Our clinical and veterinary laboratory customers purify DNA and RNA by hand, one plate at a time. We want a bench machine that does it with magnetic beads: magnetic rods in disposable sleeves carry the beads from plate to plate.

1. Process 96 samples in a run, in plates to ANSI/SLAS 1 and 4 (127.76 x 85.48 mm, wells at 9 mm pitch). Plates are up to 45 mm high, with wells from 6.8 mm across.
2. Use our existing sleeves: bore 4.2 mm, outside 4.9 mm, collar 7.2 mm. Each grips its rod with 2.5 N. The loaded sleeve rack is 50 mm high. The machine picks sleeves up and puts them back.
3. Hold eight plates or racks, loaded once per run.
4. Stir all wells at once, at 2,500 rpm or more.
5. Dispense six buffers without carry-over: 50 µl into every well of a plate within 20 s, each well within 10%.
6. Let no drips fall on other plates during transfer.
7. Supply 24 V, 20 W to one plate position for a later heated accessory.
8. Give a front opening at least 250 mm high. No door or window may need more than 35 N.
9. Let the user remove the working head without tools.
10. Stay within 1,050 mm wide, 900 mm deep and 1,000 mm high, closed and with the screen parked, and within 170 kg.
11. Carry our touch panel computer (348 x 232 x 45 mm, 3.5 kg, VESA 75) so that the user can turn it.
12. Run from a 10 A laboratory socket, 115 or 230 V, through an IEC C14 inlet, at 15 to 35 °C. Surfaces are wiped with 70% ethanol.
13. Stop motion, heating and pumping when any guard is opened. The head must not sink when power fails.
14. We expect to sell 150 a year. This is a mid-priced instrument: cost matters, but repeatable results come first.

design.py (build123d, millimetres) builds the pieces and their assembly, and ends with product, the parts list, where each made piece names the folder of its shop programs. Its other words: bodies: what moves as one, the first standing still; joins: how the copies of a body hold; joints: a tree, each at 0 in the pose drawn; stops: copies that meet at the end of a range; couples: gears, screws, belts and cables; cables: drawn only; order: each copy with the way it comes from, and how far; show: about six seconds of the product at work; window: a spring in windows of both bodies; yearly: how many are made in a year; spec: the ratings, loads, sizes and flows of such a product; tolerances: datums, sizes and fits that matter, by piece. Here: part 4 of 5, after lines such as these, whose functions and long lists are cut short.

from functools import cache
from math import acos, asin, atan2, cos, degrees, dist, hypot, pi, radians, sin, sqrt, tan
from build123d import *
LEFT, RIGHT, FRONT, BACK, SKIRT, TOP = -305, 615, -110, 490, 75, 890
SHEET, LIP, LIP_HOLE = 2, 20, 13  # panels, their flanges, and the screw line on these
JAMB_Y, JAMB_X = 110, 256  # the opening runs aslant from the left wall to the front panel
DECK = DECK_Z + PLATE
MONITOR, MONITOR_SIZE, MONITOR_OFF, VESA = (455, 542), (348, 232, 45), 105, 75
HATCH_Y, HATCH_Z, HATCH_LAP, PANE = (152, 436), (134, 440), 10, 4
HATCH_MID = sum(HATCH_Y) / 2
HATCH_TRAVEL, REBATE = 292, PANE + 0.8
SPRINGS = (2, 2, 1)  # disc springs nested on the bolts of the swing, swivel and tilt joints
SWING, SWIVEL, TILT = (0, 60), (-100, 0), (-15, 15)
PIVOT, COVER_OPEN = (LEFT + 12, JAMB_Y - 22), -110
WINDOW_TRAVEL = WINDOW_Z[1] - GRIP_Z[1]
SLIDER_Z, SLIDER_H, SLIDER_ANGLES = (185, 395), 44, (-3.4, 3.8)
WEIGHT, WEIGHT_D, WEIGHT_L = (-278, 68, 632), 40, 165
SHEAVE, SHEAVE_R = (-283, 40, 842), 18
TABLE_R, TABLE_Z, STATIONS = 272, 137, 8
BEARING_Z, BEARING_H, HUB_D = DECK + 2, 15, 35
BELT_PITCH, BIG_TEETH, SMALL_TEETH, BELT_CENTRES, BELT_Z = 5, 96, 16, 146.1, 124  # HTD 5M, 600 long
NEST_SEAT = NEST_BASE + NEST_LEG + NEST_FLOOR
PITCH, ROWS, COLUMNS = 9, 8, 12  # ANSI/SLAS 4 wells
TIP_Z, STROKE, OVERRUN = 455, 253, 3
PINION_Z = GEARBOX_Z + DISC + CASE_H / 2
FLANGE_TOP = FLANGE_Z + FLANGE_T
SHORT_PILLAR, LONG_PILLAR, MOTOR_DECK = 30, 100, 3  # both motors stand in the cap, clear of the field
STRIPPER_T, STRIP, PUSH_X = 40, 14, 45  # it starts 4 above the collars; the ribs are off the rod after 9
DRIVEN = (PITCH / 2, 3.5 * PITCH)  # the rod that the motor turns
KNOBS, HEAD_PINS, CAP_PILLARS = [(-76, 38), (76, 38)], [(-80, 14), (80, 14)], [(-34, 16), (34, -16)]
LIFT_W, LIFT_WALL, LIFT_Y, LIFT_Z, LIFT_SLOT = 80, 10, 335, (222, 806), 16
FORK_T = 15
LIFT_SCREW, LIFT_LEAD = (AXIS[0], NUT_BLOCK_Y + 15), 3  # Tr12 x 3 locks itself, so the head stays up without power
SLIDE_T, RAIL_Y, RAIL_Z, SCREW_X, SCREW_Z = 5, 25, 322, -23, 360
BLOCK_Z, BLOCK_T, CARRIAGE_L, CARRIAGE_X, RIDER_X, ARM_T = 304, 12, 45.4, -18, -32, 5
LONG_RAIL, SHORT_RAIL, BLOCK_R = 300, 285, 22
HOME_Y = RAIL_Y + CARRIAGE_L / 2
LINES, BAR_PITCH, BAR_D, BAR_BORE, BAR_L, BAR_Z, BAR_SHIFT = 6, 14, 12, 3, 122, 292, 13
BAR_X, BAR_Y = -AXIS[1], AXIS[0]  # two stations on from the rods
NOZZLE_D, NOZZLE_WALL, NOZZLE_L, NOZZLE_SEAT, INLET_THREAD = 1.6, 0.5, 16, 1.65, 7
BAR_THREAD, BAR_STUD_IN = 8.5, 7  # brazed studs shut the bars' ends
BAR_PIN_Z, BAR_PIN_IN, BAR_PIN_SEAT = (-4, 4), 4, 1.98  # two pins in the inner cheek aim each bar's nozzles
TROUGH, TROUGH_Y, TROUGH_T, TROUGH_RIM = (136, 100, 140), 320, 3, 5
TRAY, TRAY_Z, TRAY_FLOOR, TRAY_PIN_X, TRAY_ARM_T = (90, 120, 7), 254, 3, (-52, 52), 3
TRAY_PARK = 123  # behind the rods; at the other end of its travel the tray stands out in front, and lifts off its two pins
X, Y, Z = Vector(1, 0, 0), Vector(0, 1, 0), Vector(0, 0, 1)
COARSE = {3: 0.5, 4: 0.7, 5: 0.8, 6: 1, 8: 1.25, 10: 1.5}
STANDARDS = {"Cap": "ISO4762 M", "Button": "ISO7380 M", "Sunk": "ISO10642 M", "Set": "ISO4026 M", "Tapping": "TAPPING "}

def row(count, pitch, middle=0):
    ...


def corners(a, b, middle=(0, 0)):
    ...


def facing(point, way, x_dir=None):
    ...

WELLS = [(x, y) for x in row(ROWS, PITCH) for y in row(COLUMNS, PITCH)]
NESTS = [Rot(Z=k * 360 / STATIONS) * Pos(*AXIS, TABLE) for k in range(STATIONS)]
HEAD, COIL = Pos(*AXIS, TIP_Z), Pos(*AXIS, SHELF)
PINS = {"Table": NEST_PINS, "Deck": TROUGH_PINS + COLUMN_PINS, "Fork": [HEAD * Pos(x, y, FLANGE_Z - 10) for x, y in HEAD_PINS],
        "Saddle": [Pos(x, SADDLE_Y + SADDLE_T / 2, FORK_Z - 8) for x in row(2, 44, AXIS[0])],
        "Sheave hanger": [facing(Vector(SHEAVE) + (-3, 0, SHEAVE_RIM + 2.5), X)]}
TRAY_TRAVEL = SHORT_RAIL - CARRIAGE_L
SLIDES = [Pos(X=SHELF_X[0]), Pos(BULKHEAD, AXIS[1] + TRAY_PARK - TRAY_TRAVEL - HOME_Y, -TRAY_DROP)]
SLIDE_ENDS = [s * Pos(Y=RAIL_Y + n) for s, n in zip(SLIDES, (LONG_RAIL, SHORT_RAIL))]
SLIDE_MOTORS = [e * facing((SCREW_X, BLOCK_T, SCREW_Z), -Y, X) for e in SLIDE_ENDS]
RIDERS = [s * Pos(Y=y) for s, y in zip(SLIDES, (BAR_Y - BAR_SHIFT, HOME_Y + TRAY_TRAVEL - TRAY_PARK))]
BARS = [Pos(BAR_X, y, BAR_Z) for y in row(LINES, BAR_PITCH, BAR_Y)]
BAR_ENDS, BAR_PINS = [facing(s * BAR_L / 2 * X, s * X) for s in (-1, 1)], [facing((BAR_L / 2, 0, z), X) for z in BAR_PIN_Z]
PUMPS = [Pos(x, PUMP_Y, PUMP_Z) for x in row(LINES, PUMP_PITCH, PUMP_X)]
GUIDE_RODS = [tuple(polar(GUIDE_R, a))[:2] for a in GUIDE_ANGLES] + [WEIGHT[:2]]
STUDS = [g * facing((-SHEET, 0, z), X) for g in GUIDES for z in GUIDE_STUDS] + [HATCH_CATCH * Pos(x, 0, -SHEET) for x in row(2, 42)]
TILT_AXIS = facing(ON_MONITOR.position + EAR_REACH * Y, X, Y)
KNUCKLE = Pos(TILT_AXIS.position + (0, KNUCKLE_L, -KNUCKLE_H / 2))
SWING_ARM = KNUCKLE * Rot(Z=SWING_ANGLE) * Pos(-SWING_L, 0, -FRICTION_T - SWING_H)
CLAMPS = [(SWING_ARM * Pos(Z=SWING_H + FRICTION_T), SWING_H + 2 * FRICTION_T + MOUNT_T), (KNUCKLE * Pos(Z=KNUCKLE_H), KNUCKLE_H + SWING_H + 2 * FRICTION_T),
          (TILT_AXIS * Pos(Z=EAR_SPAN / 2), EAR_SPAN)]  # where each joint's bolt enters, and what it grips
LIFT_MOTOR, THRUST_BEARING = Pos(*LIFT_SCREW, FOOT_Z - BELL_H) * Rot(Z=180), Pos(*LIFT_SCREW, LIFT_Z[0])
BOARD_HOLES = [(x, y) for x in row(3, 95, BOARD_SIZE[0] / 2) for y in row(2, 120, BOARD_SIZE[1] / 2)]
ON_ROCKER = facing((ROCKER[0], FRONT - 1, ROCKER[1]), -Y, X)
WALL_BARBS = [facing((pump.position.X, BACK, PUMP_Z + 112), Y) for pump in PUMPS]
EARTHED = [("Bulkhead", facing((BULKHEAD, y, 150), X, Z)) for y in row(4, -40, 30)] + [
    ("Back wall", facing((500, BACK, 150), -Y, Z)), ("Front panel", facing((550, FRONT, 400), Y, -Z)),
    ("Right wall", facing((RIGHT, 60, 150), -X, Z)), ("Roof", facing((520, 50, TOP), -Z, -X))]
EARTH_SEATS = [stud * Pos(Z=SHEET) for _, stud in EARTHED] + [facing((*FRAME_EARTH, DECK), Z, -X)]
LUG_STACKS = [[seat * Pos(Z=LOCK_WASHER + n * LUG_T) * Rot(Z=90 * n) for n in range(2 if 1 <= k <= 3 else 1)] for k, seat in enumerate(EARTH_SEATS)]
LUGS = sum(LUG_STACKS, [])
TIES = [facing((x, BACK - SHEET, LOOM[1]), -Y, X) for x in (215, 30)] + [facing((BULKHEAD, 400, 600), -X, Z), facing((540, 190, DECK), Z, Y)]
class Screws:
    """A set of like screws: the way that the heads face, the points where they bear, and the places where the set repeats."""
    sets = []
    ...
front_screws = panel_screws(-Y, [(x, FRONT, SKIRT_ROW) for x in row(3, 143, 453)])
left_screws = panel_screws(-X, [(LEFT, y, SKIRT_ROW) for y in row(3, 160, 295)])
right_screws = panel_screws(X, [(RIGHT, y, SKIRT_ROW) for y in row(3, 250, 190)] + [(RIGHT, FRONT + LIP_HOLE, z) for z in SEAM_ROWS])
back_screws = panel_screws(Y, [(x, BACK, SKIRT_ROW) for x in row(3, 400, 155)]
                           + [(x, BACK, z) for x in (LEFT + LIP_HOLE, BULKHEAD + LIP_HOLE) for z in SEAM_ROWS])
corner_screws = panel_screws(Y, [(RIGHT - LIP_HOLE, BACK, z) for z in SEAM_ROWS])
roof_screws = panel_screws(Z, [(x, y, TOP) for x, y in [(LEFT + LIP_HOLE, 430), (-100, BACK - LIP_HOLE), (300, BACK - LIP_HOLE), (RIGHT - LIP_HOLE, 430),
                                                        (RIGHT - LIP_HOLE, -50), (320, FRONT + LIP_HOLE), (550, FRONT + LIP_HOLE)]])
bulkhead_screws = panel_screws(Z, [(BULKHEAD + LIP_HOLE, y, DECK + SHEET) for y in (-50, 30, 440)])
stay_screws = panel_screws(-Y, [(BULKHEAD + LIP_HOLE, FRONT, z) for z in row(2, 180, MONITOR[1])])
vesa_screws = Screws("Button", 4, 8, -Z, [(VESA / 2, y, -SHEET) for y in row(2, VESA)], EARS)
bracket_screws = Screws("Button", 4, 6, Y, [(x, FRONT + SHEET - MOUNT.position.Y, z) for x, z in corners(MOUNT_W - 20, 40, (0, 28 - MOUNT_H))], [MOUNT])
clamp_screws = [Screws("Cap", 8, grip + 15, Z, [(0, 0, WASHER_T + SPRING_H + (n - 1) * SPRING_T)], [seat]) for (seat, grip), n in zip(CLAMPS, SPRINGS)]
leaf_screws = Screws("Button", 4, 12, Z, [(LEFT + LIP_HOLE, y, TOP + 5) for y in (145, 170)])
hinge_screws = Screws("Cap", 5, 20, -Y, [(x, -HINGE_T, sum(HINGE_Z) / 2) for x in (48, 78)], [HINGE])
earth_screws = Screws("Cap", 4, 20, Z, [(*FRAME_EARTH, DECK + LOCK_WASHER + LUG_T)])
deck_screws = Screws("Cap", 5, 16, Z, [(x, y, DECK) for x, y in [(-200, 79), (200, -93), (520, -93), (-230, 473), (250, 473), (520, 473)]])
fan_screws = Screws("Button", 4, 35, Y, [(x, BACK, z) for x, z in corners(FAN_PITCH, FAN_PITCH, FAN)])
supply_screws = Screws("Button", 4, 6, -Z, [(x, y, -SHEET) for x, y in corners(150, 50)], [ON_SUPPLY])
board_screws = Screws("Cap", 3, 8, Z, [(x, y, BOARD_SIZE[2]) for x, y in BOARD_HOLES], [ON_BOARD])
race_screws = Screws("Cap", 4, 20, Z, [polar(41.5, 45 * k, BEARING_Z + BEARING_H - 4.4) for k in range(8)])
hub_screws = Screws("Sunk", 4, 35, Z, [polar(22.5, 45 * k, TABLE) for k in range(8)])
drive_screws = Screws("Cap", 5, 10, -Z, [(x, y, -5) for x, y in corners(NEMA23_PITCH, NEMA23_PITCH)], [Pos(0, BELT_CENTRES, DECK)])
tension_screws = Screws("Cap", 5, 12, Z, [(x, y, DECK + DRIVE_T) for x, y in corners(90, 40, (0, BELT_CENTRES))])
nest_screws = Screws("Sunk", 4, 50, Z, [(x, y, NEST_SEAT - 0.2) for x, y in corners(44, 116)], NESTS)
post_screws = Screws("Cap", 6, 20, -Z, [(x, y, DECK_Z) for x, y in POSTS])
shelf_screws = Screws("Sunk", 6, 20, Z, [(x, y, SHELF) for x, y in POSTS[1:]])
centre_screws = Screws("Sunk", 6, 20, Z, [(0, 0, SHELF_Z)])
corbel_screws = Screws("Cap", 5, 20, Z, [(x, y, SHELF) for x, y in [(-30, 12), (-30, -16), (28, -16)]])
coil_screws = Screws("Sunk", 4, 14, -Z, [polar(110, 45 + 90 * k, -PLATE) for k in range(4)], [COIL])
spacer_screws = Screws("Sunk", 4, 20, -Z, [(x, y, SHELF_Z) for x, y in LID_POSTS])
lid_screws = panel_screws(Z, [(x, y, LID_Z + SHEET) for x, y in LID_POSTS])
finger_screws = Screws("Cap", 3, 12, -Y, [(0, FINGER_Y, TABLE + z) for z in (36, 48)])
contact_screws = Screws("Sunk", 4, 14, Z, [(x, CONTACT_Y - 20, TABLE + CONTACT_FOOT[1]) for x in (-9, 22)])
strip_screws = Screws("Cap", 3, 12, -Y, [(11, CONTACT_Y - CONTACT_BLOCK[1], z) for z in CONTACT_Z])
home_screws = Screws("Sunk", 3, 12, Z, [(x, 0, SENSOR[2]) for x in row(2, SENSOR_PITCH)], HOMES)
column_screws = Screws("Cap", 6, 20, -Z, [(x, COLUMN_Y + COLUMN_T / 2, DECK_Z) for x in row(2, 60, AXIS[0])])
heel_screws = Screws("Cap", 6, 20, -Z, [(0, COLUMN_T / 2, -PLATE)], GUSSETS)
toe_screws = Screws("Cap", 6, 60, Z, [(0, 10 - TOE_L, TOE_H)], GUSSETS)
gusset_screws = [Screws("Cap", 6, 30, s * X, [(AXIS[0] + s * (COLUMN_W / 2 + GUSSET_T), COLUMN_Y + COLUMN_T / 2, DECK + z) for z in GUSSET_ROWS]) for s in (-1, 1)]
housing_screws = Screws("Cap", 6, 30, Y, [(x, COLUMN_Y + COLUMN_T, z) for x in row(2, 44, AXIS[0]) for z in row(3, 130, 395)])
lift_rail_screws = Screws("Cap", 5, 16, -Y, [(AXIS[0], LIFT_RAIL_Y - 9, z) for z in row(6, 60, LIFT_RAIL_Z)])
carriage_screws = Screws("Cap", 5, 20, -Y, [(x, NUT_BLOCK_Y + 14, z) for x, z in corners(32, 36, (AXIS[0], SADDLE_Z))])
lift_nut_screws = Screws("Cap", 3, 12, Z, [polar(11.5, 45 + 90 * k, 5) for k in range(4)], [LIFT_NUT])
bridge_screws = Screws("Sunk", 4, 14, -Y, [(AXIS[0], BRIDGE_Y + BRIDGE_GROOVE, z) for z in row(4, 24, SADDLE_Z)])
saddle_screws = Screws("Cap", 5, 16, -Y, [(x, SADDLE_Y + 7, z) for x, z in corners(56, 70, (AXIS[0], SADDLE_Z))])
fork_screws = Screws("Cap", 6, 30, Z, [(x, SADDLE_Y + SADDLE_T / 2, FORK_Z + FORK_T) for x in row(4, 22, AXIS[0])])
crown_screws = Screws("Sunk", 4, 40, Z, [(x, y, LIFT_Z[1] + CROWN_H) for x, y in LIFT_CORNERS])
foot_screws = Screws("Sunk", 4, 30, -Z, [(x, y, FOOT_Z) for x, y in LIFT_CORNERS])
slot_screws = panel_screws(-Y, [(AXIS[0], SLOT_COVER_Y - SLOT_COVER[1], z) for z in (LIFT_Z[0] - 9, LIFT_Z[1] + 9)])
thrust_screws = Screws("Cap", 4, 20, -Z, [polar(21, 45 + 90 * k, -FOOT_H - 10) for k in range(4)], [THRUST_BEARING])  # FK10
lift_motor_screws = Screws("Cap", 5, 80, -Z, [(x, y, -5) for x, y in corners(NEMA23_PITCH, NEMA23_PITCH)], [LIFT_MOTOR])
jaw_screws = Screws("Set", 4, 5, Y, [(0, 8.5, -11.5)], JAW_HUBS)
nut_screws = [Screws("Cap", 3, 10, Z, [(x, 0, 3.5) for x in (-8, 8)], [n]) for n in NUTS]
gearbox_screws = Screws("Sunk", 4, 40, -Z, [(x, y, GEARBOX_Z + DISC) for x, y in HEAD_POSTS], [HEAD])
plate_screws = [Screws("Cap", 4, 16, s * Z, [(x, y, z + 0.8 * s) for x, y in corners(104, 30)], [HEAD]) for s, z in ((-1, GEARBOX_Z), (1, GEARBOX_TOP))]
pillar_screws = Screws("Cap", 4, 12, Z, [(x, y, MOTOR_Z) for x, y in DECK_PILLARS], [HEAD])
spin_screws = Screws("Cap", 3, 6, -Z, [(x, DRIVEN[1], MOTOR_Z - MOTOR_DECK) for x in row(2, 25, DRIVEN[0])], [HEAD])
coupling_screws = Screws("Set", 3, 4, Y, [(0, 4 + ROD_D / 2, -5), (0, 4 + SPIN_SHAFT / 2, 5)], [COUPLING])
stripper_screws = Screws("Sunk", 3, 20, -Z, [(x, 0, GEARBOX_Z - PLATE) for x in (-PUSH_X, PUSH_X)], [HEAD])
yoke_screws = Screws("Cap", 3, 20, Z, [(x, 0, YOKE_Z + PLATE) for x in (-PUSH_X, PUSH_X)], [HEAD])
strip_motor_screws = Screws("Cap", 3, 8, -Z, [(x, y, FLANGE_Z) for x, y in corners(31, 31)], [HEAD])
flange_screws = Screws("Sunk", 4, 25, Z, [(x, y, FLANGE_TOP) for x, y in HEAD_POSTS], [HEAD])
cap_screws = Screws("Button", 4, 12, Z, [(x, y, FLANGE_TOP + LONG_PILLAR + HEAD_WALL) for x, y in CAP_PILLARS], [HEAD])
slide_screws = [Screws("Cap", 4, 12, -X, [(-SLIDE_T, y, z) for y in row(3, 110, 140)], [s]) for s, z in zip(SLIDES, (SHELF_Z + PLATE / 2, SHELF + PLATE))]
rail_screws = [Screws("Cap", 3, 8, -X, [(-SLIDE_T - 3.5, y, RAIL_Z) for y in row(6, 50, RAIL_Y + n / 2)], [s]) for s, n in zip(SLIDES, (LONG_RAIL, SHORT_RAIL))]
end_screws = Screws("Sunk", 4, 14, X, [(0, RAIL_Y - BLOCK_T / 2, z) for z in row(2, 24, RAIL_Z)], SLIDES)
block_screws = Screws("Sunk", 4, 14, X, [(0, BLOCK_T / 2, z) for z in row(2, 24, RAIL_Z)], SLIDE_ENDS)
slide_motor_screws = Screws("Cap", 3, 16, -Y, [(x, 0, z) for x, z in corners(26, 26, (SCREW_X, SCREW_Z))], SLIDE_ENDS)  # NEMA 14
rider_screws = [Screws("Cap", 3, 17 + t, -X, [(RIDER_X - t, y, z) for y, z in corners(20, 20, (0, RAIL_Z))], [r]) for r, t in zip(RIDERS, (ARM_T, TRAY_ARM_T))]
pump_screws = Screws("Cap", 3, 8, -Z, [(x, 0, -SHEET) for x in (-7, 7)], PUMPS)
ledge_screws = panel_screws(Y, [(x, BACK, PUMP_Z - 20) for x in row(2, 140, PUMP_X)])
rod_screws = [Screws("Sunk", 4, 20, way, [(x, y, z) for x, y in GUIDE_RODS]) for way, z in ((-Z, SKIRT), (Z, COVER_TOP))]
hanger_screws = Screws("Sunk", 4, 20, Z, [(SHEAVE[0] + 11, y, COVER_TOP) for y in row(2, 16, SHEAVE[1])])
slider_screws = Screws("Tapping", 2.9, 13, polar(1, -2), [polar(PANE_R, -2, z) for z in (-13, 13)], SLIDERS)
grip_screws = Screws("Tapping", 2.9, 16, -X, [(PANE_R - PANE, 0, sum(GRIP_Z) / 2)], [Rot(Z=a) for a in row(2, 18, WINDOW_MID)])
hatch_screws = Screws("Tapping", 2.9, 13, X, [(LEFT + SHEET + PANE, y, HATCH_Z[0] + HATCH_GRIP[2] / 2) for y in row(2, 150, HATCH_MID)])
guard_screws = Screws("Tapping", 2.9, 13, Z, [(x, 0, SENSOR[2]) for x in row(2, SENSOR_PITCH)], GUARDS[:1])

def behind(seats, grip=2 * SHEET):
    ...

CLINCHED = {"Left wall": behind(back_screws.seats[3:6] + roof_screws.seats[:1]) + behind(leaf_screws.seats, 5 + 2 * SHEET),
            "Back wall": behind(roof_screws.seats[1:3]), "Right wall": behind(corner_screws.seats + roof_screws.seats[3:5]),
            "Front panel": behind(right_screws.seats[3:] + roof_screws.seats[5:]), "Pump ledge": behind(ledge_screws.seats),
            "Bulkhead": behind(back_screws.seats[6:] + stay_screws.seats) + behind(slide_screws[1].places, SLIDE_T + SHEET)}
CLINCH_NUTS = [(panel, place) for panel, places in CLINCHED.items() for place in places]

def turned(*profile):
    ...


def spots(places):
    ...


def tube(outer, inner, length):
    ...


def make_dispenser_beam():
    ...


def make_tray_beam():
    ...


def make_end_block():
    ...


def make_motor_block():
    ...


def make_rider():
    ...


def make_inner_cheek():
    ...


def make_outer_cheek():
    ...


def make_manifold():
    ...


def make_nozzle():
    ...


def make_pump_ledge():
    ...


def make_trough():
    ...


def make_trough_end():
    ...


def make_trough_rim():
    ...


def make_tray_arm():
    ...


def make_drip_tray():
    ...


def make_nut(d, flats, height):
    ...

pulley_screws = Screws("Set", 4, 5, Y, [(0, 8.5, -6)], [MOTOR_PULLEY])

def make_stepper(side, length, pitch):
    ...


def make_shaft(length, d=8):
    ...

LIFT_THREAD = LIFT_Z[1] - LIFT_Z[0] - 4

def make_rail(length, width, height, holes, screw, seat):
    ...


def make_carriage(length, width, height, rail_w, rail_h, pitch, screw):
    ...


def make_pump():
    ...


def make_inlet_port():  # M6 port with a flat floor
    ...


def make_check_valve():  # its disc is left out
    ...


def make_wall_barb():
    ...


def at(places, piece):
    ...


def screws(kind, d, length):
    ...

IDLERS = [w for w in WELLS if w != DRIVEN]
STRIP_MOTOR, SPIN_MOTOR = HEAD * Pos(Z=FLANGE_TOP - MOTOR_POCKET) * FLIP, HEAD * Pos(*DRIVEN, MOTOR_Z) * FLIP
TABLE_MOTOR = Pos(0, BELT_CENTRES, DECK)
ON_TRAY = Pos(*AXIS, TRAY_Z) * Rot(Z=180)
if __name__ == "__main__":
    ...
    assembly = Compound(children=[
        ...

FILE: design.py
        SLIDES[0] * make_dispenser_beam(),  # Dispenser beam-1
        SLIDES[1] * make_tray_beam(),  # Tray beam-1
        SLIDES[0] * facing((-SLIDE_T, RAIL_Y + LONG_RAIL / 2, RAIL_Z), -X, Y) * make_rail(LONG_RAIL, 12, 8, row(11, 25), 3, 3.5),  # Dispenser rail-1
        SLIDES[1] * facing((-SLIDE_T, RAIL_Y + SHORT_RAIL / 2, RAIL_Z), -X, Y) * make_rail(SHORT_RAIL, 12, 8, row(11, 25), 3, 3.5),  # Tray rail-1
        RIDERS[0] * facing((-SLIDE_T, 0, RAIL_Z), -X, Y) * make_carriage(CARRIAGE_L, 27, 13, 12, 8, (20, 20), 3),  # Dispenser carriage-1
        RIDERS[1] * facing((-SLIDE_T, 0, RAIL_Z), -X, Y) * make_carriage(CARRIAGE_L, 27, 13, 12, 8, (20, 20), 3),  # Tray carriage-1
        *at(SLIDES, make_end_block()),  # End block
        *at([s * facing((SCREW_X, RAIL_Y, SCREW_Z), -Y) for s in SLIDES] + [Pos(*LIFT_SCREW, LIFT_Z[1])], tube(10, 8.1, BLOCK_T)),  # Spindle bush
        *at(SLIDE_ENDS, make_motor_block()),  # Motor block
        SLIDE_MOTORS[0] * make_stepper(35, 34, 26),  # Dispenser motor-1
        SLIDE_MOTORS[0] * make_shaft(LONG_RAIL + 22),  # Dispenser spindle-1
        SLIDE_MOTORS[1] * make_stepper(35, 34, 26),  # Tray motor-1
        SLIDE_MOTORS[1] * make_shaft(SHORT_RAIL + 22),  # Tray spindle-1
        *at(RIDERS, make_rider()),  # Rider
        Pos() * make_inner_cheek(),  # Inner cheek-1
        Pos() * make_outer_cheek(),  # Outer cheek-1
        *at(BARS, make_manifold()),  # Manifold
        *at([b * Pos(x, 0, -BAR_BORE / 2 - NOZZLE_L) for b in BARS for x in row(COLUMNS, PITCH)], make_nozzle()),  # Nozzle
        *at([b * Pos(Z=BAR_D / 2) for b in BARS], make_inlet_port()),  # Inlet port
        *at([b * Pos(Z=BAR_D / 2) for b in BARS], make_check_valve()),  # Check valve
        *at([b * end * Pos(Z=16 - BAR_STUD_IN) for b in BARS for end in BAR_ENDS], turned((0, 0), (2, 0), (2, -16), (0, -16))),  # Bar stud
        *at([b * end * Pos(Z=ARM_T) for b in BARS for end in BAR_ENDS], make_nut(4, 7, 3.2)),  # Bar nut
        *at([b * pin * Pos(Z=-BAR_PIN_IN) for b in BARS for pin in BAR_PINS], tube(2, 0, 8)),  # Bar pin
        *at(WALL_BARBS, make_wall_barb()),  # Wall barb
        *at(behind(WALL_BARBS, SHEET), make_nut(5, 8, 2.5)),  # Barb nut
        Pos() * make_pump_ledge(),  # Pump ledge-1
        *at(PUMPS, make_pump()),  # Pump
        Pos(BAR_X, TROUGH_Y, DECK) * make_trough(),  # Trough-1
        *at([Pos(x, TROUGH_Y, DECK) for x in row(2, TROUGH[0] - TROUGH_T, BAR_X)], make_trough_end()),  # Trough end
        Pos(BAR_X, TROUGH_Y, DECK + TROUGH[2]) * make_trough_rim(),  # Trough rim-1
        Pos() * make_tray_arm(),  # Tray arm-1
        *at([ON_TRAY * Pos(x, 0, -TRAY_ARM_T) for x in TRAY_PIN_X], tube(4, 0, 6)),  # Tray pin
        ON_TRAY * make_drip_tray(),  # Drip tray-1
        *screws("Button", 4, 6),  # Button screw 4x6
        *screws("Button", 4, 8),  # Button screw 4x8
        *screws("Button", 4, 12),  # Button screw 4x12
        *screws("Button", 4, 35),  # Button screw 4x35
        *screws("Cap", 3, 6),  # Cap screw 3x6
        *screws("Cap", 3, 8),  # Cap screw 3x8
        *screws("Cap", 3, 10),  # Cap screw 3x10
        *screws("Cap", 3, 12),  # Cap screw 3x12
        *screws("Cap", 3, 16),  # Cap screw 3x16
        *screws("Cap", 3, 20),  # Cap screw 3x20
        *screws("Cap", 3, 22),  # Cap screw 3x22
        *screws("Cap", 4, 12),  # Cap screw 4x12
        *screws("Cap", 4, 16),  # Cap screw 4x16
        *screws("Cap", 4, 20),  # Cap screw 4x20
        *screws("Cap", 5, 10),  # Cap screw 5x10
        *screws("Cap", 5, 12),  # Cap screw 5x12
        *screws("Cap", 5, 16),  # Cap screw 5x16
        *screws("Cap", 5, 20),  # Cap screw 5x20
        *screws("Cap", 5, 80),  # Cap screw 5x80
        *screws("Cap", 6, 20),  # Cap screw 6x20
        *screws("Cap", 6, 30),  # Cap screw 6x30
        *screws("Cap", 6, 60),  # Cap screw 6x60
        *screws("Cap", 8, 40),  # Cap screw 8x40
        *screws("Cap", 8, 65),  # Cap screw 8x65
        *screws("Set", 3, 4),  # Set screw 3x4
        *screws("Set", 4, 5),  # Set screw 4x5
        *screws("Sunk", 3, 12),  # Sunk screw 3x12
        *screws("Sunk", 3, 20),  # Sunk screw 3x20
        *screws("Sunk", 4, 14),  # Sunk screw 4x14
        *screws("Sunk", 4, 20),  # Sunk screw 4x20
        *screws("Sunk", 4, 25),  # Sunk screw 4x25
        *screws("Sunk", 4, 30),  # Sunk screw 4x30
        *screws("Sunk", 4, 35),  # Sunk screw 4x35
        *screws("Sunk", 4, 40),  # Sunk screw 4x40
        *screws("Sunk", 4, 50),  # Sunk screw 4x50
        *screws("Sunk", 6, 20),  # Sunk screw 6x20
        *screws("Tapping", 2.9, 13),  # Tapping screw 2.9x13
        *screws("Tapping", 2.9, 16),  # Tapping screw 2.9x16
    ])


# ---- What the pieces are
AL, STEEL, PANEL, STAINLESS, ACETAL = "aluminium 6061-T6", "mild steel S235", "steel DC01", "stainless steel 304", "acetal (POM)"
GREEN, TINTED = "#4cae1e plastic", "#3c3c44 clear"
MADE = [
    (STEEL, "black paint", "Slant tube, Front tube, Right tube, Back tube, Left tube, Monitor bracket"),
    (STEEL, "zinc steel", "Counterweight, Drive plate"),
    (PANEL, "white paint", "Left wall, Right wall, Back wall, Front panel, Bulkhead, Roof, Pump ledge, Shroud, Shroud lid"),
    (PANEL, "black paint", "Monitor ear, Slot cover"),
    (STAINLESS, "stainless steel", "Hinge leaf, Guide rod, Bearing shim, Push rod, Tray arm, Nest spring"),
    ("stainless steel 430", "stainless steel", "Rod, Drive rod, Strike plate, Hatch strike"),
    ("stainless steel 316", "stainless steel", "Nozzle, Manifold"),
    (AL, "aluminium", "Deck, Sheave hanger, Table pulley, Table, Nest base, Nest leg, Nest tray, Post, Centre post, Former tube, Former cheek, Lid spacer, "
                      "Column, Gusset, Saddle, Fork, Gear case, Motor deck, Yoke, Head flange, Dispenser beam, Tray beam, Inner cheek, Outer cheek, "
                      "Hub spigot, Head post, Yoke stop, Post bracket, Lift housing, Lift foot, Coupling housing, Nut block, Bridge plate"),
    (AL, "black anodised", "Column crown, End block, Motor block, Rider, Hinge block, Monitor arm, Monitor knuckle"),
    (AL, "white paint", "Support plate"),
    ("brass C360", "brass", "Coupling, Drive pinion"),
    ("brass C260", "gold", "Contact strip"),
    ("aluminium winding", "copper", "Coil winding"),
    (ACETAL, "white plastic", "Sheave, Window slider, Bearing plate, Pinion, Stripper, Head housing, Head cap, Contact block"),
    ("PA12", "white plastic", "Contact finger"),
    ("ABS", "white plastic", "Cover shell, Cover floor, Cover top, Cover liner, Catch block, Sensor pad"),
    ("ABS", GREEN, "Window rail, Window grip, Hatch grip, Cover grip"),
    ("ABS", "#55585a plastic", "Switch plate"),
    ("acrylic", "#7cc242 plastic", "Badge"),
    ("PET", TINTED, "Window pane, Hatch pane"),  # bears ethanol
    ("PVC", "white plastic", "Hatch guide, Stop sleeve, Weight stop, Spill dam, Drip tray"),
    ("PP", "clear", "Trough, Trough end, Trough rim"),
    ("FR4", "green plastic", "Control board"),
]


def thread(d, z0, z1, points=((0, 0),), male=False, pitch=None):
    return [{"male": male, "d": d, "pitch": pitch or COARSE[d], "from": [x, y, z0], "to": [x, y, z1]} for x, y in points]


def unit(name, material, finish, grams, threads=(), **more):
    return {"bought": name, "material": material, "finish": finish, "grams": grams, "threads": list(threads), **more}


def screw_motor(axis, name, pitch, length, grams):
    return {f"{axis} motor": unit(name, "steel", "black paint", grams, thread(3, 0, -4.5, corners(pitch, pitch))),
            f"{axis} spindle": unit(name, STAINLESS, "stainless steel", length / 3, thread(8, 3, length, male=True, pitch=2))}


def linear_guide(axis, name, pitch, screw, height, grams):
    return {f"{axis} rail": unit(name, "bearing steel", "ground steel", grams[0]),
            f"{axis} carriage": unit(name, "bearing steel", "ground steel", grams[1], thread(screw, height, height - screw - 0.8, corners(*pitch)))}


FOOT = "levelling foot, fixed base M10 x 50, base 25, 150 kg"
PANEL_PC = "touch panel computer 15 inch, VESA 75, 24 V 30 W"
SWITCH = "lit rocker switch 33 x 25, green, cut-out 30.2 x 22.2, 2-pole, 16 A, 230 V, 5 N"
RING_BEARING = "sealed crossed roller turntable ring, bore 35, 95 across, 15 high"
NEMA23 = "NEMA 23 stepper motor, 56 x 56, D shaft 8 x 24, 1.2 N m, 1.5 A"
DC_MOTOR = "brushed DC motor 555, 24 V 25 W, 3000 rpm under load"
FK10 = "fixed screw support FK10, flange 52, pilot 34"
JAWS = "jaw coupling 25 x 34, bores 8, 5 N m"
M8_SOCKET = "screw-in socket M8, 3 poles, body M10 x 0.75, 3 A"
pieces = {name: {"folder": name.lower().replace(" ", "_"), "material": material, "finish": finish} for material, finish, names in MADE for name in names.split(", ")}
pieces |= {s.name: {"bought": f"{STANDARDS[s.kind]}{s.d}x{s.length}", "material": "stainless steel 316", "finish": "stainless steel"} for s in Screws.sets}
pieces |= {
    "Lock nut": {"bought": "ISO4035 M10"}, "Stud": {"bought": "STUD M3x18"}, "Stud nut": {"bought": "ISO4032 M3"}, "Board standoff": {"bought": "STANDOFF M3x10"},
    "Pivot pin": {"bought": "ISO2338 6x16"}, "Home pin": {"bought": "ISO2338 6x32"}, "Locating pin": {"bought": "ISO2338 4x16"}, "Stop pin": {"bought": "ISO2338 8x20"},
    "Mount pin": {"bought": "ISO2338 6x16"}, "Tilt pin": {"bought": "ISO2338 4x50"}, "Mount washer": {"bought": "ISO7089 M8"}, "Mount nut": {"bought": "ISO7040 M8"},
    "Clinch nut": {"bought": "CLINCH M4"}, "Fan nut": {"bought": "ISO10511 M4"}, "Barb nut": {"bought": "ISO4035 M5"}, "Guard magnet": {"bought": "MAGNET 6x3"},
    "Earth stud": {"bought": "STUD M4x12"}, "Earth nut": {"bought": "ISO4032 M4"}, "Case dowel": {"bought": "ISO2338 4x40"}, "Spindle lock nut": {"bought": "ISO4035 M10x1"},
    **{name: {"bought": size, "material": "stainless steel 316", "finish": "stainless steel"} for name, size in (
        ("Washer", "ISO7089 M4"), ("Bar stud", "ROD M4x16"), ("Bar nut", "ISO4032 M4"), ("Bar pin", "ISO2338 2x8"), ("Tray pin", "ISO2338 4x6"))},
    "Rivet nut": unit("knurled rivet nut M10, flat head", "steel", "zinc steel", 12, thread(10, -1, 18)),
    "Foot": unit(FOOT, "PA6", "black plastic", 6),
    "Foot stud": unit(FOOT, "steel", "zinc steel", 40, thread(10, 20, 70, male=True)),
    "Monitor": unit(PANEL_PC, "ABS", "black plastic", 3200, thread(4, 0, 10, corners(VESA, VESA))),
    "Screen": unit(PANEL_PC, "glass", "#1c8fc0 plastic", 300),
    "Switch housing": unit(SWITCH, "PA6", "black plastic", 12),
    "Switch rocker": unit(SWITCH, "PC", "#2fa53a plastic", 4),
    "Catch magnet": unit("snap-in magnetic catch 29 x 11, ferrite, 20 N", "PA6", "black plastic", 10),
    "Hatch catch": unit("screw-on magnetic catch 50 x 14, ferrite, 20 N", "PA6", "grey plastic", 16),
    "Friction washer": unit("plastic washer M8, 8.4 x 24 x 2, wide, nylon", "PA6", "black plastic", 1),
    "Disc spring": unit("disc spring DIN 2093 A, 16 x 8.2 x 0.9, 1010 N", "spring steel", "blackened steel", 1),
    "Mains inlet": unit("IEC appliance inlet C14, 10 A, with fuse T 8 A, snap-in, 2 mm panel", "PA6", "black plastic", 30),
    "Power supply": unit("enclosed power supply 115 or 230 V to 24 V 600 W, 25 A, 225 x 124 x 41", "aluminium", "aluminium", 950, thread(4, 0, 5, corners(150, 50))),
    "Fan": unit("axial fan 80 x 80 x 25, 24 V 2.4 W, 64 m3/h", "PBT", "black plastic", 80),
    "Earth lock washer": unit("serrated lock washer M4", "steel", "zinc steel", 0.1),
    "Earth lug": unit("bare ring terminal 2.5 mm2, M4", "copper", "tin", 1),
    "Grommet": unit("rubber grommet for a hole of 25, bore 19", "rubber", "black rubber", 3),
    "Loom grommet": unit("rubber grommet for a hole of 40, bore 32", "rubber", "black rubber", 6),
    "Deck grommet": unit("rubber grommet for a hole of 25, bore 19, 10 mm panel", "rubber", "black rubber", 5),
    "Cable tie": unit("cable tie on an adhesive standoff base 25 x 25", "PA6", "white plastic", 3),
    "Sensor": unit("flat inductive proximity sensor 28 x 14 x 7, range 5 mm on all metals, NPN open collector, 24 V", "PBT", "black plastic", 8),
    "Guard sensor": unit("magnetic proximity sensor 28 x 14 x 7, screw-on, two-wire, normally open, range 12 mm", "PBT", "white plastic", 5),
    "Contact pin": unit("spring contact pin 3 x 15 with solder cup, stroke 2, 1 N, 3 A", "brass", "gold", 0.5),
    "Table socket": unit(M8_SOCKET, "brass", "nickel", 5, thread(10, 0, -12, male=True, pitch=0.75)),
    "Socket insert": unit(M8_SOCKET, "PA6", "black plastic", 1),
    "LED strip": unit("green LED strip 100 x 10, adhesive, 24 V 1 W", "silicone", "clear green", 4),
    "Thermal cut-out": unit("bimetal thermal cut-out with M4 stud, 90 C, opens when hot, 16 A at 24 V DC", "phenolic", "black plastic", 6, thread(4, 0, -3.5, male=True)),
    "Head socket": unit("circular panel connector M12, 12 poles, with its plug", "brass", "nickel", 45, thread(16, 0, -15, male=True, pitch=1.5)),
    "Socket nut": unit("thin panel nut M16x1.5, hexagon 19, 2.8 thick, brass", "brass", "nickel", 3, thread(16, 0, 2.8, pitch=1.5)),
    "Pivot bush": unit("flanged polymer bush 6 x 8 x 10", ACETAL, "grey plastic", 1),
    "Spindle bush": unit("polymer plain bush 8 x 10 x 12", ACETAL, "grey plastic", 1),
    "Shoulder screw": unit("shoulder screw ISO 7379 6 x 10, M5", STAINLESS, "stainless steel", 6, thread(5, 5, 14.5, male=True)),
    "Star knob": unit("star knob 32, M6x30 stud, DIN 6336", "PA6", "black plastic", 18, thread(6, 0, -30, male=True)),
    "Short pillar": unit("hexagon standoff M4 x 30, male-female", "steel", "zinc steel", 10, thread(4, 0, -10, male=True) + thread(4, SHORT_PILLAR, SHORT_PILLAR - 12)),
    "Long pillar": unit("hexagon standoff M4 x 100, male-female", "steel", "zinc steel", 32, thread(4, 0, -10, male=True) + thread(4, LONG_PILLAR, LONG_PILLAR - 12)),
    "Outer ring": unit(RING_BEARING, "bearing steel", "ground steel", 371),
    "Inner ring": unit(RING_BEARING, "bearing steel", "ground steel", 249, thread(4, BEARING_Z + BEARING_H, BEARING_Z, spots(hub_screws.seats))),
    "Table motor": unit(NEMA23, "steel", "black paint", 680),
    "Table motor shaft": unit(NEMA23, "steel", "ground steel", 20),
    "Motor pulley": unit("timing pulley HTD 5M, 16 teeth, 9 mm belt, bore 8", "aluminium", "aluminium", 18,
                         [{"male": False, "d": 4, "pitch": 0.7, "from": [0, 9, -6], "to": [0, 4, -6]}]),
    "Belt": unit("timing belt HTD 5M, 9 wide, endless, 600 long, 120 teeth", "rubber", "black rubber", 20, flexible=True),
    "Lead nut": unit("flanged lead screw nut Tr8 x 2", "brass", "brass", 12, thread(8, -10, 5, pitch=2)),
    "Spin motor": unit(DC_MOTOR, "steel", "zinc steel", 210, thread(3, 0, -4, [(-12.5, 0), (12.5, 0)])),
    "Spin motor shaft": unit(DC_MOTOR, "steel", "ground steel", 2),
    # The controller doses by counting strokes: six give each of a row's twelve wells 50 ul
    "Pump": unit("solenoid diaphragm metering pump, 100 ul a stroke within 2%, 5 strokes a second, PP and EPDM, 1 bar, 24 V 6 W", "PP", "dark grey plastic", 110,
                 thread(3, 0, 7, [(-7, 0), (7, 0)])),
    "Inlet port": unit("adapter M4 male to M6 flat-bottom port", "stainless steel 316", "stainless steel", 4, thread(4, 0, -3.5, male=True) + thread(6, 10, 3)),
    "Check valve": unit("check valve, M6 to barb for a bore of 3, EPDM disc, opens at 0.1 bar", "PP", "#9a86d0 clear", 2, thread(6, 3, 11, male=True)),
    "Wall barb": unit("bulkhead hose barb M5, for a bore of 3", "stainless steel 316", "stainless steel", 3, thread(5, 0, -5, male=True)),
    "Deep-well plate": unit("deep-well plate, 96 wells, SBS", "PP", "clear", 90, prop=True),
    "Sleeve rack": unit("rack for 96 rod sleeves, SBS", "PP", "clear", 60, prop=True),
    "Sleeve": unit("disposable rod sleeve 4.9 x 49 with three ribs", "PP", "clear", 0.3, prop=True),
    "Elution plate": unit("microplate, 96 wells, SBS", "PP", "clear", 50, prop=True),
    "Lift motor": unit(NEMA23, "steel", "black paint", 680),
    "Lift motor shaft": unit(NEMA23, "steel", "ground steel", 20),
    "Jaw hub": unit(JAWS, "aluminium", "aluminium", 16, [{"male": False, "d": 4, "pitch": 0.7, "from": [0, 12.5, -11.5], "to": [0, 4, -11.5]}]),
    "Jaw spider": unit(JAWS, "TPU", "#e6c419 plastic", 3),
    "Thrust bearing": unit(FK10, "steel C45", "blackened steel", 118),
    "Thrust bearing rings": unit(FK10, "bearing steel", "ground steel", 23),
    "Lift spindle": unit("lead screw Tr12 x 3 x 645, ends machined for FK10 and a bush of 8", STAINLESS, "stainless steel", 450,
                         thread(12, 0, LIFT_THREAD, male=True, pitch=LIFT_LEAD) + thread(10, -29, -37.5, male=True, pitch=1)),
    "Lift nut": unit("flanged lead screw nut Tr12 x 3", "bronze", "brass", 36, thread(12, -20, 5, pitch=LIFT_LEAD)),
    **screw_motor("Stripper", "NEMA 17 stepper motor 42 x 40 with lead screw Tr8 x 2 x 40", 31, 40, 290),
    **screw_motor("Dispenser", "NEMA 14 stepper motor 35 x 34 with lead screw Tr8 x 2 x 322", 26, LONG_RAIL + 10, 180),
    **screw_motor("Tray", "NEMA 14 stepper motor 35 x 34 with lead screw Tr8 x 2 x 307", 26, SHORT_RAIL + 10, 180),
    **linear_guide("Lift", "profile rail and carriage 20, standard, 340 long, 17.8 kN", (36, 32), 5, 30, (750, 300)),
    **linear_guide("Dispenser", "profile rail and carriage miniature 12, long, 300 long, 3.72 kN", (20, 20), 3, 13, (195, 54)),
    **linear_guide("Tray", "profile rail and carriage miniature 12, long, 285 long, 3.72 kN", (20, 20), 3, 13, (185, 54)),
}


# ---- What moves
def many(name, count, first=1):
    return [f"{name}-{first + k}" for k in range(count)]


def named(text):
    """Copies from a list of names; a name without a number is the piece's first copy."""
    return [n if n[-1].isdigit() or n[0] == "@" else f"{n}-1" for n in text.split(", ")]


def pins(host):
    hosts = [name for name, places in PINS.items() for _ in places]
    return [f"Locating pin-{k}" for k, name in enumerate(hosts, 1) if name == host]


def joint(name, kind, on, point, axis, span=None, **more):
    return {"name": name, "type": kind, "on": on, "moves": name, "at": list(point), "axis": list(axis), **({"range": list(span)} if span else {}), **more}


def toward_motor(x, y):
    """The neighbour whose pinion drives this rod."""
    if y != DRIVEN[1]:
        return x, y + (PITCH if y < DRIVEN[1] else -PITCH)
    return x + (PITCH if x < DRIVEN[0] else -PITCH), y


def cover_swing():
    """The cover swings round until its flat side lies on the left wall's rounded corner, from top to bottom."""
    x, y = LEFT + 2 * SHEET - PIVOT[0], JAMB_Y + 2 * SHEET - PIVOT[1]
    return round(degrees(atan2(y, x) - acos((PIVOT[0] - LEFT + 2 * SHEET) / hypot(x, y))) - 180, 1)


def disc_springs(k):
    return ", ".join(f"Disc spring-{k + 1 + 3 * n}" for n in range(SPRINGS[k]))


def clamp(k):
    """The bolt of one of the monitor mount's joints, and what lies on it."""
    return clamp_screws[k].copies + named(f"{disc_springs(k)}, Mount nut-{k + 1}") + many("Mount washer", 2, 2 * k + 1) + many("Friction washer", 2, 2 * k + 1)


ROD_JOINT = {w: f"rod {k + 1}" for k, w in enumerate(IDLERS)} | {DRIVEN: "spin"}
ROD = dict(zip(IDLERS, many("Rod", len(IDLERS)))) | {DRIVEN: "Drive rod-1"}

PINION = dict(zip(IDLERS, many("Pinion", len(IDLERS)))) | {DRIVEN: "Drive pinion-1"}
SLEEVES = many("Sleeve", len(WELLS))
DISPENSER_HOME = HOME_Y - BAR_Y + BAR_SHIFT
DISPENSER_END = DISPENSER_HOME + LONG_RAIL - CARRIAGE_L
TRAY_OUT = TRAY_PARK - TRAY_TRAVEL
FEED, LIFT_FEED = -2 / 360, -LIFT_LEAD / 360  # mm a degree, Tr8 x 2 and Tr12 x 3
# Each screw axis: its name, the body that carries it, its motor, its way, its range, its feed, its nut, and what must move first
AXES = [("lift", "frame", LIFT_MOTOR, Z, (-STROKE, OVERRUN), LIFT_FEED, "Lift nut-1", {"after": {"tray drive": TRAY_PARK / FEED}}),
        ("stripper", "lift", STRIP_MOTOR, Z, (-STRIP, 0), FEED, "Lead nut-1", {}),
        ("dispenser", "frame", SLIDE_MOTORS[0], Y, (DISPENSER_HOME, DISPENSER_END), FEED, "Lead nut-2", {}),
        ("tray", "frame", SLIDE_MOTORS[1], Y, (TRAY_OUT, TRAY_PARK), FEED, "Lead nut-3", {})]
KNOB_OUT = FORK_T * 360  # M6 x 1
TRAY_LIFT = TRAY_FLOOR - 0.5  # to the chamfers of its pins
BELT_RATIO = BIG_TEETH / SMALL_TEETH
PLATE_SEAT = NESTS[5].position + NEST_SEAT * Z

bodies = {
    "frame": [],  # the feet turn for levelling until their nuts are locked
    "cover": named("Cover shell, Cover floor, Cover top, Cover liner, Catch block, Cover grip, Strike plate, Sheave hanger, Shoulder screw, Weight stop")
    + named("Sensor pad, Guard sensor-1, Guard magnet-3") + many("Pivot bush", 2) + many("Guide rod", 3) + many("Stop sleeve", 2) + pins("Sheave hanger")
    + [c for s in (*rod_screws, hanger_screws, guard_screws) for c in s.copies],
    "swing": named("Monitor arm"),
    "swivel": named("Monitor knuckle, Mount pin-2, Tilt pin") + clamp(1),
    "tilt": named("Monitor, Screen") + many("Monitor ear", 2) + vesa_screws.copies + clamp(2),
    "window": named("Window pane, Window rail, Window grip, Guard magnet-1") + many("Window slider", 4) + slider_screws.copies + grip_screws.copies,
    "counterweight": named("Counterweight"),
    "sheave": named("Sheave"),
    "hatch": named("Hatch pane, Hatch grip, Hatch strike, Guard magnet-2") + hatch_screws.copies,
    "rocker": named("Switch rocker"),
    "table drive": named("Table motor shaft, Motor pulley") + pulley_screws.copies,
    "table": named("Inner ring, Table pulley, Table, Hub spigot, Home pin, Deep-well plate, Sleeve rack") + pins("Table") + SLEEVES
    + many("Nest base", STATIONS) + many("Nest leg", 4 * STATIONS) + many("Nest tray", STATIONS) + many("Nest spring", STATIONS) + hub_screws.copies + nest_screws.copies
    + named("Contact block, Table socket, Socket insert") + many("Contact strip", 2) + contact_screws.copies + strip_screws.copies,
    "plate": named("Elution plate"),
    "knob 1": named("Star knob-1"),
    "knob 2": named("Star knob-2"),
    # The head comes off the fork once both knobs are out
    "lift": named("Lift carriage, Nut block, Lift nut, Bridge plate, Saddle, Fork, Gear case, Motor deck, Spin motor, Head housing, Head flange, Stripper motor")
    + named("Head cap, Head socket, Socket nut, Sensor-5") + pins("Fork") + pins("Saddle") + many("Head post", 4) + many("Washer", 8) + home_screws.copies[8:]
    + [c for name in ("Bearing plate", "Case dowel", "Short pillar", "Long pillar") for c in many(name, 2)]
    + [c for s in (carriage_screws, lift_nut_screws, bridge_screws, saddle_screws, fork_screws, gearbox_screws, *plate_screws, pillar_screws, spin_screws,
                   strip_motor_screws, flange_screws, cap_screws) for c in s.copies],
    "stripper": named("Stripper, Push rod-1, Push rod-2, Yoke, Yoke stop-1, Yoke stop-2, Lead nut") + stripper_screws.copies + yoke_screws.copies + nut_screws[0].copies,
    "dispenser": named("Dispenser carriage, Rider, Lead nut-2, Inner cheek, Outer cheek") + rider_screws[0].copies + nut_screws[1].copies
    + [c for name, count in (("Manifold", 1), ("Inlet port", 1), ("Check valve", 1), ("Bar stud", 2), ("Bar nut", 2), ("Bar pin", 2), ("Nozzle", COLUMNS))
       for c in many(name, count * LINES)],
    "tray": named("Tray carriage, Rider-2, Lead nut-3, Tray arm") + many("Tray pin", 2) + rider_screws[1].copies + nut_screws[2].copies,
    "drip tray": named("Drip tray"),
    "lift drive": named("Lift spindle, Lift motor shaft, Jaw hub-1, Jaw hub-2, Jaw spider, Thrust bearing rings, Spindle lock nut") + jaw_screws.copies,
    **{f"{name} drive": named(f"{name.title()} spindle") for name, *_ in AXES[1:]},
    "spin": named("Spin motor shaft, Coupling, Drive rod") + [PINION[DRIVEN]] + coupling_screws.copies,
    **{ROD_JOINT[w]: [ROD[w], PINION[w]] for w in IDLERS},
}
joints = [
    joint("cover", "hinge", "frame", (*PIVOT, SKIRT), Z, (cover_swing(), 0), holds_by=named("Catch magnet, Strike plate")),
    joint("window", "slide", "cover", (*GUIDE_RODS[0], SLIDER_Z[0]), Z, (0, WINDOW_TRAVEL)),
    joint("counterweight", "slide", "cover", WEIGHT, Z, (-WINDOW_TRAVEL, 0)),
    joint("sheave", "hinge", "cover", SHEAVE, X),  # the window's cord turns it
    joint("hatch", "slide", "frame", (LEFT, HATCH_MID, HATCH_Z[0]), Z, (0, HATCH_TRAVEL), holds_by="hand"),  # its catch holds it at the top; below that it sinks shut
    joint("rocker", "hinge", "frame", ON_ROCKER.position, -X, (0, 16)),
    joint("swing", "hinge", "frame", SWING_ARM.position, Z, SWING, holds_by=named("Friction washer-1, Monitor arm")),
    joint("swivel", "hinge", "swing", KNUCKLE.position, Z, SWIVEL, after={"swing": SWING[1]}, holds_by=named("Friction washer-4, Monitor arm")),
    joint("tilt", "hinge", "swivel", TILT_AXIS.position, X, TILT, holds_by=named("Friction washer-5, Monitor knuckle")),
    joint("table drive", "hinge", "frame", TABLE_MOTOR.position, Z),
    joint("table", "hinge", "frame", (0, 0, BEARING_Z), Z),
    # In routine work a plate is raised off its nest and drawn out through the open window
    joint("plate", "slide", "table", PLATE_SEAT, Z, (0, 100), loose=True, after={"cover": COVER_OPEN}),
    *[joint(f"knob {k + 1}", "screw", "lift", HEAD.position + (x, y, FLANGE_TOP), Z, (0, KNOB_OUT), pitch=1, comes_out=True, after={"cover": COVER_OPEN},
            holds_by=named(f"Star knob-{k + 1}, Head flange")) for k, (x, y) in enumerate(KNOBS)],
    *[joint(name, "slide", on, motor.position, way, span, **first) for name, on, motor, way, span, _, _, first in AXES],
    *[joint(f"{name} drive", "hinge", on, motor.position, way, sorted(end / feed for end in span), **first) for name, on, motor, way, span, feed, _, first in AXES],
    *[joint(name, "hinge", "lift", HEAD.position + (x, y, PINION_Z), Z) for (x, y), name in ROD_JOINT.items()],
    # Once off its pins, the drip tray is drawn out forward through the window
    joint("drip tray", "slide", "tray", ON_TRAY.position, Z, (0, TRAY_LIFT), lifts_off=True, after={"tray drive": TRAY_OUT / FEED, "window": WINDOW_TRAVEL}),
]
stops = [{"joint": name, "at": value, "between": named(pair)} for name, value, pair in [
    ("cover", 0, "Strike plate, Catch magnet"), ("cover", cover_swing(), "Cover shell, Left wall"),
    *[(name, end, pair) for name, span, pair in (("swing", SWING, "Monitor arm, Mount pin-1"), ("swivel", SWIVEL, "Mount pin-2, Monitor arm"),
                                                 ("tilt", TILT, "Monitor ear, Tilt pin")) for end in span],
    ("window", 0, "Window slider, Stop sleeve"), ("window", WINDOW_TRAVEL, "Window grip, Cover shell"),
    ("hatch", 0, "Hatch grip, Left wall"), ("hatch", HATCH_TRAVEL, "Hatch strike, Hatch catch"),
    ("lift", -STROKE, "Nut block, Stop pin-1"), ("lift", OVERRUN, "Nut block, Stop pin-2"),
    ("stripper", -STRIP, "Yoke stop, Bearing plate-2"), ("stripper", 0, "Stripper, Bearing plate"),
    ("dispenser", DISPENSER_HOME, "Dispenser carriage, End block"), ("dispenser", DISPENSER_END, "Dispenser carriage, Motor block"),
    ("tray", TRAY_OUT, "Tray carriage, End block-2"), ("tray", TRAY_PARK, "Tray carriage, Motor block-2"), ("drip tray", 0, "Drip tray, Tray arm")]]
couples = [
    {"follows": "table", "drive": "table drive", "ratio": 1 / BELT_RATIO, "between": named("Table pulley, Motor pulley"), "belt": "Belt-1"},
    {"follows": "counterweight", "drive": "window", "ratio": -1, "cable": True},
    *[{"follows": name, "drive": f"{name} drive", "ratio": feed, "between": [nut, f"{name.title()} spindle-1"]} for name, *_, feed, nut, _ in AXES],
    # Each pinion meshes with all its neighbours; only one mesh of each is listed
    *[{"follows": ROD_JOINT[w], "drive": ROD_JOINT[toward_motor(*w)], "ratio": -1, "between": [PINION[w], PINION[toward_motor(*w)]]}
      for w in sorted(IDLERS, key=lambda w: dist(w, DRIVEN))],
]


# ---- What is joined
def joined(how, one, others):
    return [[other, named(one)[0], how] for other in (named(others) if isinstance(others, str) else others)]


FRAME_TUBES = named("Slant tube, Front tube, Right tube, Back tube, Left tube")
CLINCH_PARTS = dict(zip(many("Clinch nut", len(CLINCH_NUTS)) + many("Earth stud", len(EARTHED)), CLINCH_NUTS + EARTHED))
WALL_STUDS = len(STUDS) + 2  # in the left wall
joins = [
    *[[FRAME_TUBES[k - 1], FRAME_TUBES[k], "weld"] for k in range(5)],  # MAG
    *[[nut, FRAME_TUBES[k], "crimp"] for nut, k in zip(many("Rivet nut", 4), (0, 1, 2, 4))],
    *joined("weld", "Shroud", "Shroud lid"),  # TIG stitches inside
    *joined("glue", "Deck", "Spill dam"), *joined("glue", "Table", "Hub spigot"),
    *[[f"Yoke stop-{k}", f"Push rod-{k}", "glue"] for k in (1, 2)],
    *joined("weld", "Trough", "Trough end-1, Trough end-2, Trough rim"),  # hot gas
    *joined("glue", "Cover shell", "Cover floor, Cover top, Catch block, Cover grip, Sensor pad"), *joined("glue", "Cover liner", "Cover floor, Cover top, Catch block"),
    *joined("glue", "Contact finger", many("Contact pin", 2)),
    *joined("glue", "Window pane", "Guard magnet-1"), *joined("glue", "Hatch pane", "Hatch strike, Guard magnet-2"), *joined("glue", "Cover top", "Guard magnet-3"),
    *[[tie, panel, "glue"] for tie, panel in zip(many("Cable tie", len(TIES)), named("Back wall, Back wall, Bulkhead, Deck"))],
    *joined("glue", "Catch block", "Strike plate"),
    *joined("glue", "Monitor", "Screen"),
    *joined("glue", "Cover floor", "Stop sleeve-1, Stop sleeve-2, Weight stop"),
    *joined("glue", "Front panel", "Badge, Switch plate"),
    *joined("glue", "Support plate", "LED strip"),
    *joined("glue", "Former tube", "Former cheek-1, Former cheek-2, Coil winding"),
    *joined("snap", "Front panel", "Switch housing, Catch magnet"),
    *joined("snap", "Back wall", "Mains inlet"),
    # Clinch parts are drawn without their serrations, and bushes without their oversize
    *joined("press", "Left wall", many("Stud", WALL_STUDS)), *joined("press", "Front panel", many("Stud", 2, WALL_STUDS + 1)),
    *joined("press", "Bulkhead", many("Board standoff", len(BOARD_HOLES))),
    *[[copy, f"{panel}-1", "press"] for copy, (panel, _) in CLINCH_PARTS.items()],
    *joined("press", "Hinge block", "Pivot pin-1"), *joined("press", "Hinge leaf", "Pivot pin-2"),
    *joined("press", "Cover floor", "Pivot bush-1"), *joined("press", "Cover top", "Pivot bush-2"),
    *[join for host in PINS for join in joined("press", host, pins(host))],
    *joined("press", "Table", "Home pin-1"), *joined("press", "Column crown", "Spindle bush-3"),
    *joined("press", "Table socket", "Socket insert"), *joined("press", "Monitor bracket", "Mount pin-1"), *joined("press", "Monitor knuckle", "Mount pin-2, Tilt pin"),
    *joined("press", "Gear case", many("Case dowel", 2)), *joined("press", "Tray arm", many("Tray pin", 2)),
    *joined("press", "Lift housing", many("Stop pin", 4)),
    *[[f"Spindle bush-{k}", f"End block-{k}", "press"] for k in (1, 2)],
    *[[PINION[w], ROD[w], "press"] for w in WELLS],
    *[[nozzle, f"Manifold-{k // COLUMNS + 1}", "braze"] for k, nozzle in enumerate(many("Nozzle", LINES * COLUMNS))],
    *[[port, bar, "braze"] for port, bar in zip(many("Inlet port", LINES), many("Manifold", LINES))],
    *[[copy, f"Manifold-{k // 2 + 1}", how] for name, how in (("Bar stud", "braze"), ("Bar pin", "press")) for k, copy in enumerate(many(name, 2 * LINES))],
    *[[f"Nest spring-{k}", f"Nest base-{k}", "press"] for k in range(1, STATIONS + 1)],
    *joined("rests", "Table", many("Nest base", STATIONS)),
    *joined("rests", "Nest tray-1", "Deep-well plate"), *joined("rests", "Nest tray-2", "Sleeve rack"), *joined("rests", "Sleeve rack", SLEEVES),
    *joined("rests", "Deck", "Trough"),
]


# ---- Order of assembly. Spindles, nuts and pillars are screwed in; their steps give only the way
def put(copies, way=Z, travel=900):
    return [{"put": named(copies) if isinstance(copies, str) else copies, "from": list(way), "travel": travel}]


def lead_in(copies, *moves, **more):
    return [{"put": named(copies), "path": [list(m) for m in moves], **more}]


def stack(copies, way=Z, travel=900):
    return [step for copy in named(copies) for step in put([copy], way, travel)]


def drive(*sets, part=slice(None)):
    """Screws go in along their axes; those of a set that face the same way go in one step."""
    steps = {}
    for s in sets:
        for copy, place in list(zip(s.copies, s.places))[part]:
            way = tuple(round(v, 6) + 0 for v in place.z_axis.direction)
            steps.setdefault((s, way), {"put": [], "from": way, "travel": s.length + 10})["put"].append(copy)
    return list(steps.values())


def fix_rail(screws, carriage, covered, shift):
    """The carriage is pushed aside for the screws that it covers."""
    step, late = drive(screws)[0], screws.copies[covered]
    return [step | {"put": [c for c in screws.copies if c not in late]}, step | {"put": late, "aside": {c: list(shift) for c in carriage}}]


def group(name, *steps):
    return [{"group": name, "steps": sum(steps, [])}]


def clinch(panel):
    """A panel, with the nuts and earth studs that are pressed into it."""
    return put(panel) + [step for copy, (name, place) in CLINCH_PARTS.items() if name == panel
                         for step in put(copy, place.z_axis.direction * (1 if "nut" in copy else -1), 14)]


def earth(panel):
    return [step for k, ((name, place), lugs) in enumerate(zip(EARTHED, LUG_STACKS), 1) if name == panel
            for copy in (f"Earth lock washer-{k}", *[f"Earth lug-{LUGS.index(lug) + 1}" for lug in lugs], f"Earth nut-{k}")
            for step in put(copy, place.z_axis.direction, 20)]


def slide_steps(k, name):
    two, four = slice(2 * k, 2 * k + 2), slice(4 * k, 4 * k + 4)
    return group(f"{name} slide", put(f"{name} beam"), put(f"{name} rail, {name} carriage", -X),
                 fix_rail(rail_screws[k], named(f"{name} carriage"), slice(1 + k, 2 + 2 * k), 100 * Y),
                 put(f"Sensor-{k + 3}", -X), drive(home_screws, part=slice(2 * k + 4, 2 * k + 6)),
                 group(f"{name} rider", put(f"Rider-{k + 1}"), put(f"Lead nut-{k + 2}", -Y), drive(nut_screws[k + 1])), put(f"@{name} rider", -X),
                 put(f"End block-{k + 1}, Motor block-{k + 1}", -X), drive(end_screws, block_screws, part=two), put(f"Spindle bush-{k + 1}", -Y),
                 put(f"{name} motor, {name} spindle", Y), drive(slide_motor_screws, part=four)) + put(f"@{name} slide", -X) + drive(slide_screws[k])


def clamp_steps(k):
    """The nut is drawn up until the disc spring has its height."""
    way = CLAMPS[k][0].z_axis.direction
    return stack(f"Mount washer-{2 * k + 1}, {disc_springs(k)}", way, 10) + drive(clamp_screws[k]) + stack(f"Mount washer-{2 * k + 2}, Mount nut-{k + 1}", -way, 20)


def nest_steps(k):
    return group(f"nest {k + 1}", put(f"Nest base-{k + 1}"), put(many("Nest leg", 4, 4 * k + 1)), put(f"Nest tray-{k + 1}"),
                 drive(nest_screws, part=slice(4 * k, 4 * k + 4)), put(f"Nest spring-{k + 1}")) + put(f"@nest {k + 1}")


def bar_steps(k):
    brazed = group(f"brazed bar {k + 1}", put(f"Manifold-{k + 1}"), put(many("Nozzle", COLUMNS, COLUMNS * k + 1), -Z), put(f"Inlet port-{k + 1}"),
                   put(f"Bar stud-{2 * k + 1}", -X), put(f"Bar stud-{2 * k + 2}", X))
    return group(f"bar {k + 1}", brazed, put(f"@brazed bar {k + 1}"), put(many("Bar pin", 2, 2 * k + 1), X), put(f"Check valve-{k + 1}")) + put(f"@bar {k + 1}", -X)


def rod_steps(well):
    """The pinion is pressed on in a collet with a depth stop; the rod then drops into mesh."""
    return group(ROD_JOINT[well], put(ROD[well]), put(PINION[well], travel=200)) + put(f"@{ROD_JOINT[well]}", -Z, 300)


order = sum([
    stack(", ".join(FRAME_TUBES)), put(many("Rivet nut", 4), -Z, 25),
    *[group(f"foot {k}", put(f"Foot-{k}, Foot stud-{k}"), put(f"Lock nut-{k}")) + put(f"@foot {k}", -Z, 40) for k in range(1, 5)],
    put("Deck"), drive(deck_screws), put(pins("Deck") + named("Deck grommet")),
    stack(f"Earth lock washer-{len(EARTH_SEATS)}, Earth lug-{len(LUGS)}"), drive(earth_screws),
    put("Bearing shim"), put("Outer ring, Inner ring"), drive(race_screws), put("Table pulley"),
    group("table drive", put("Drive plate"), put("Table motor, Table motor shaft", -Z), drive(drive_screws), put("Motor pulley"), drive(pulley_screws)),
    put("@table drive"), [{"put": ["Belt-1"], "in_place": "wound"}], drive(tension_screws), put("Sensor-1"), drive(home_screws, part=slice(2)),
    group("table", put("Table"), put(pins("Table") + named("Home pin, Hub spigot"))), put("@table"), drive(hub_screws),
    *[nest_steps(k) for k in range(STATIONS)], put("Deep-well plate, Sleeve rack, Elution plate"), put(SLEEVES, travel=60),
    group("centre post", put("Centre post"), put("Contact finger", -Y), put(many("Contact pin", 2), -Y), drive(finger_screws)),
    put(many("Post", 3)), put("@centre post"), drive(post_screws),
    group("contact block", put("Contact block"), put(many("Contact strip", 2), Y), drive(strip_screws), put("Table socket, Socket insert", -Y)),
    lead_in("@contact block", -5 * Y, 300 * Z), drive(contact_screws), put("Post bracket"), drive(centre_screws),
    group("magnet", put("Support plate"), put("LED strip", -Z),
          group("coil", stack("Former tube, Former cheek-1, Coil winding, Former cheek-2, Thermal cut-out")),
          put("@coil"), drive(coil_screws), put(many("Lid spacer", 5)), drive(spacer_screws)),
    put("@magnet"), drive(shelf_screws, corbel_screws), group("shroud", stack("Shroud, Shroud lid")), put("@shroud"), drive(lid_screws),
    slide_steps(0, "Dispenser"),
    group("bars", put("Inner cheek"), *[bar_steps(k) for k in range(LINES)], put("Outer cheek", -X),
          put(many("Bar nut", 2 * LINES)[::2], -X), put(many("Bar nut", 2 * LINES)[1::2], X)), put("@bars", -X), drive(rider_screws[0]),
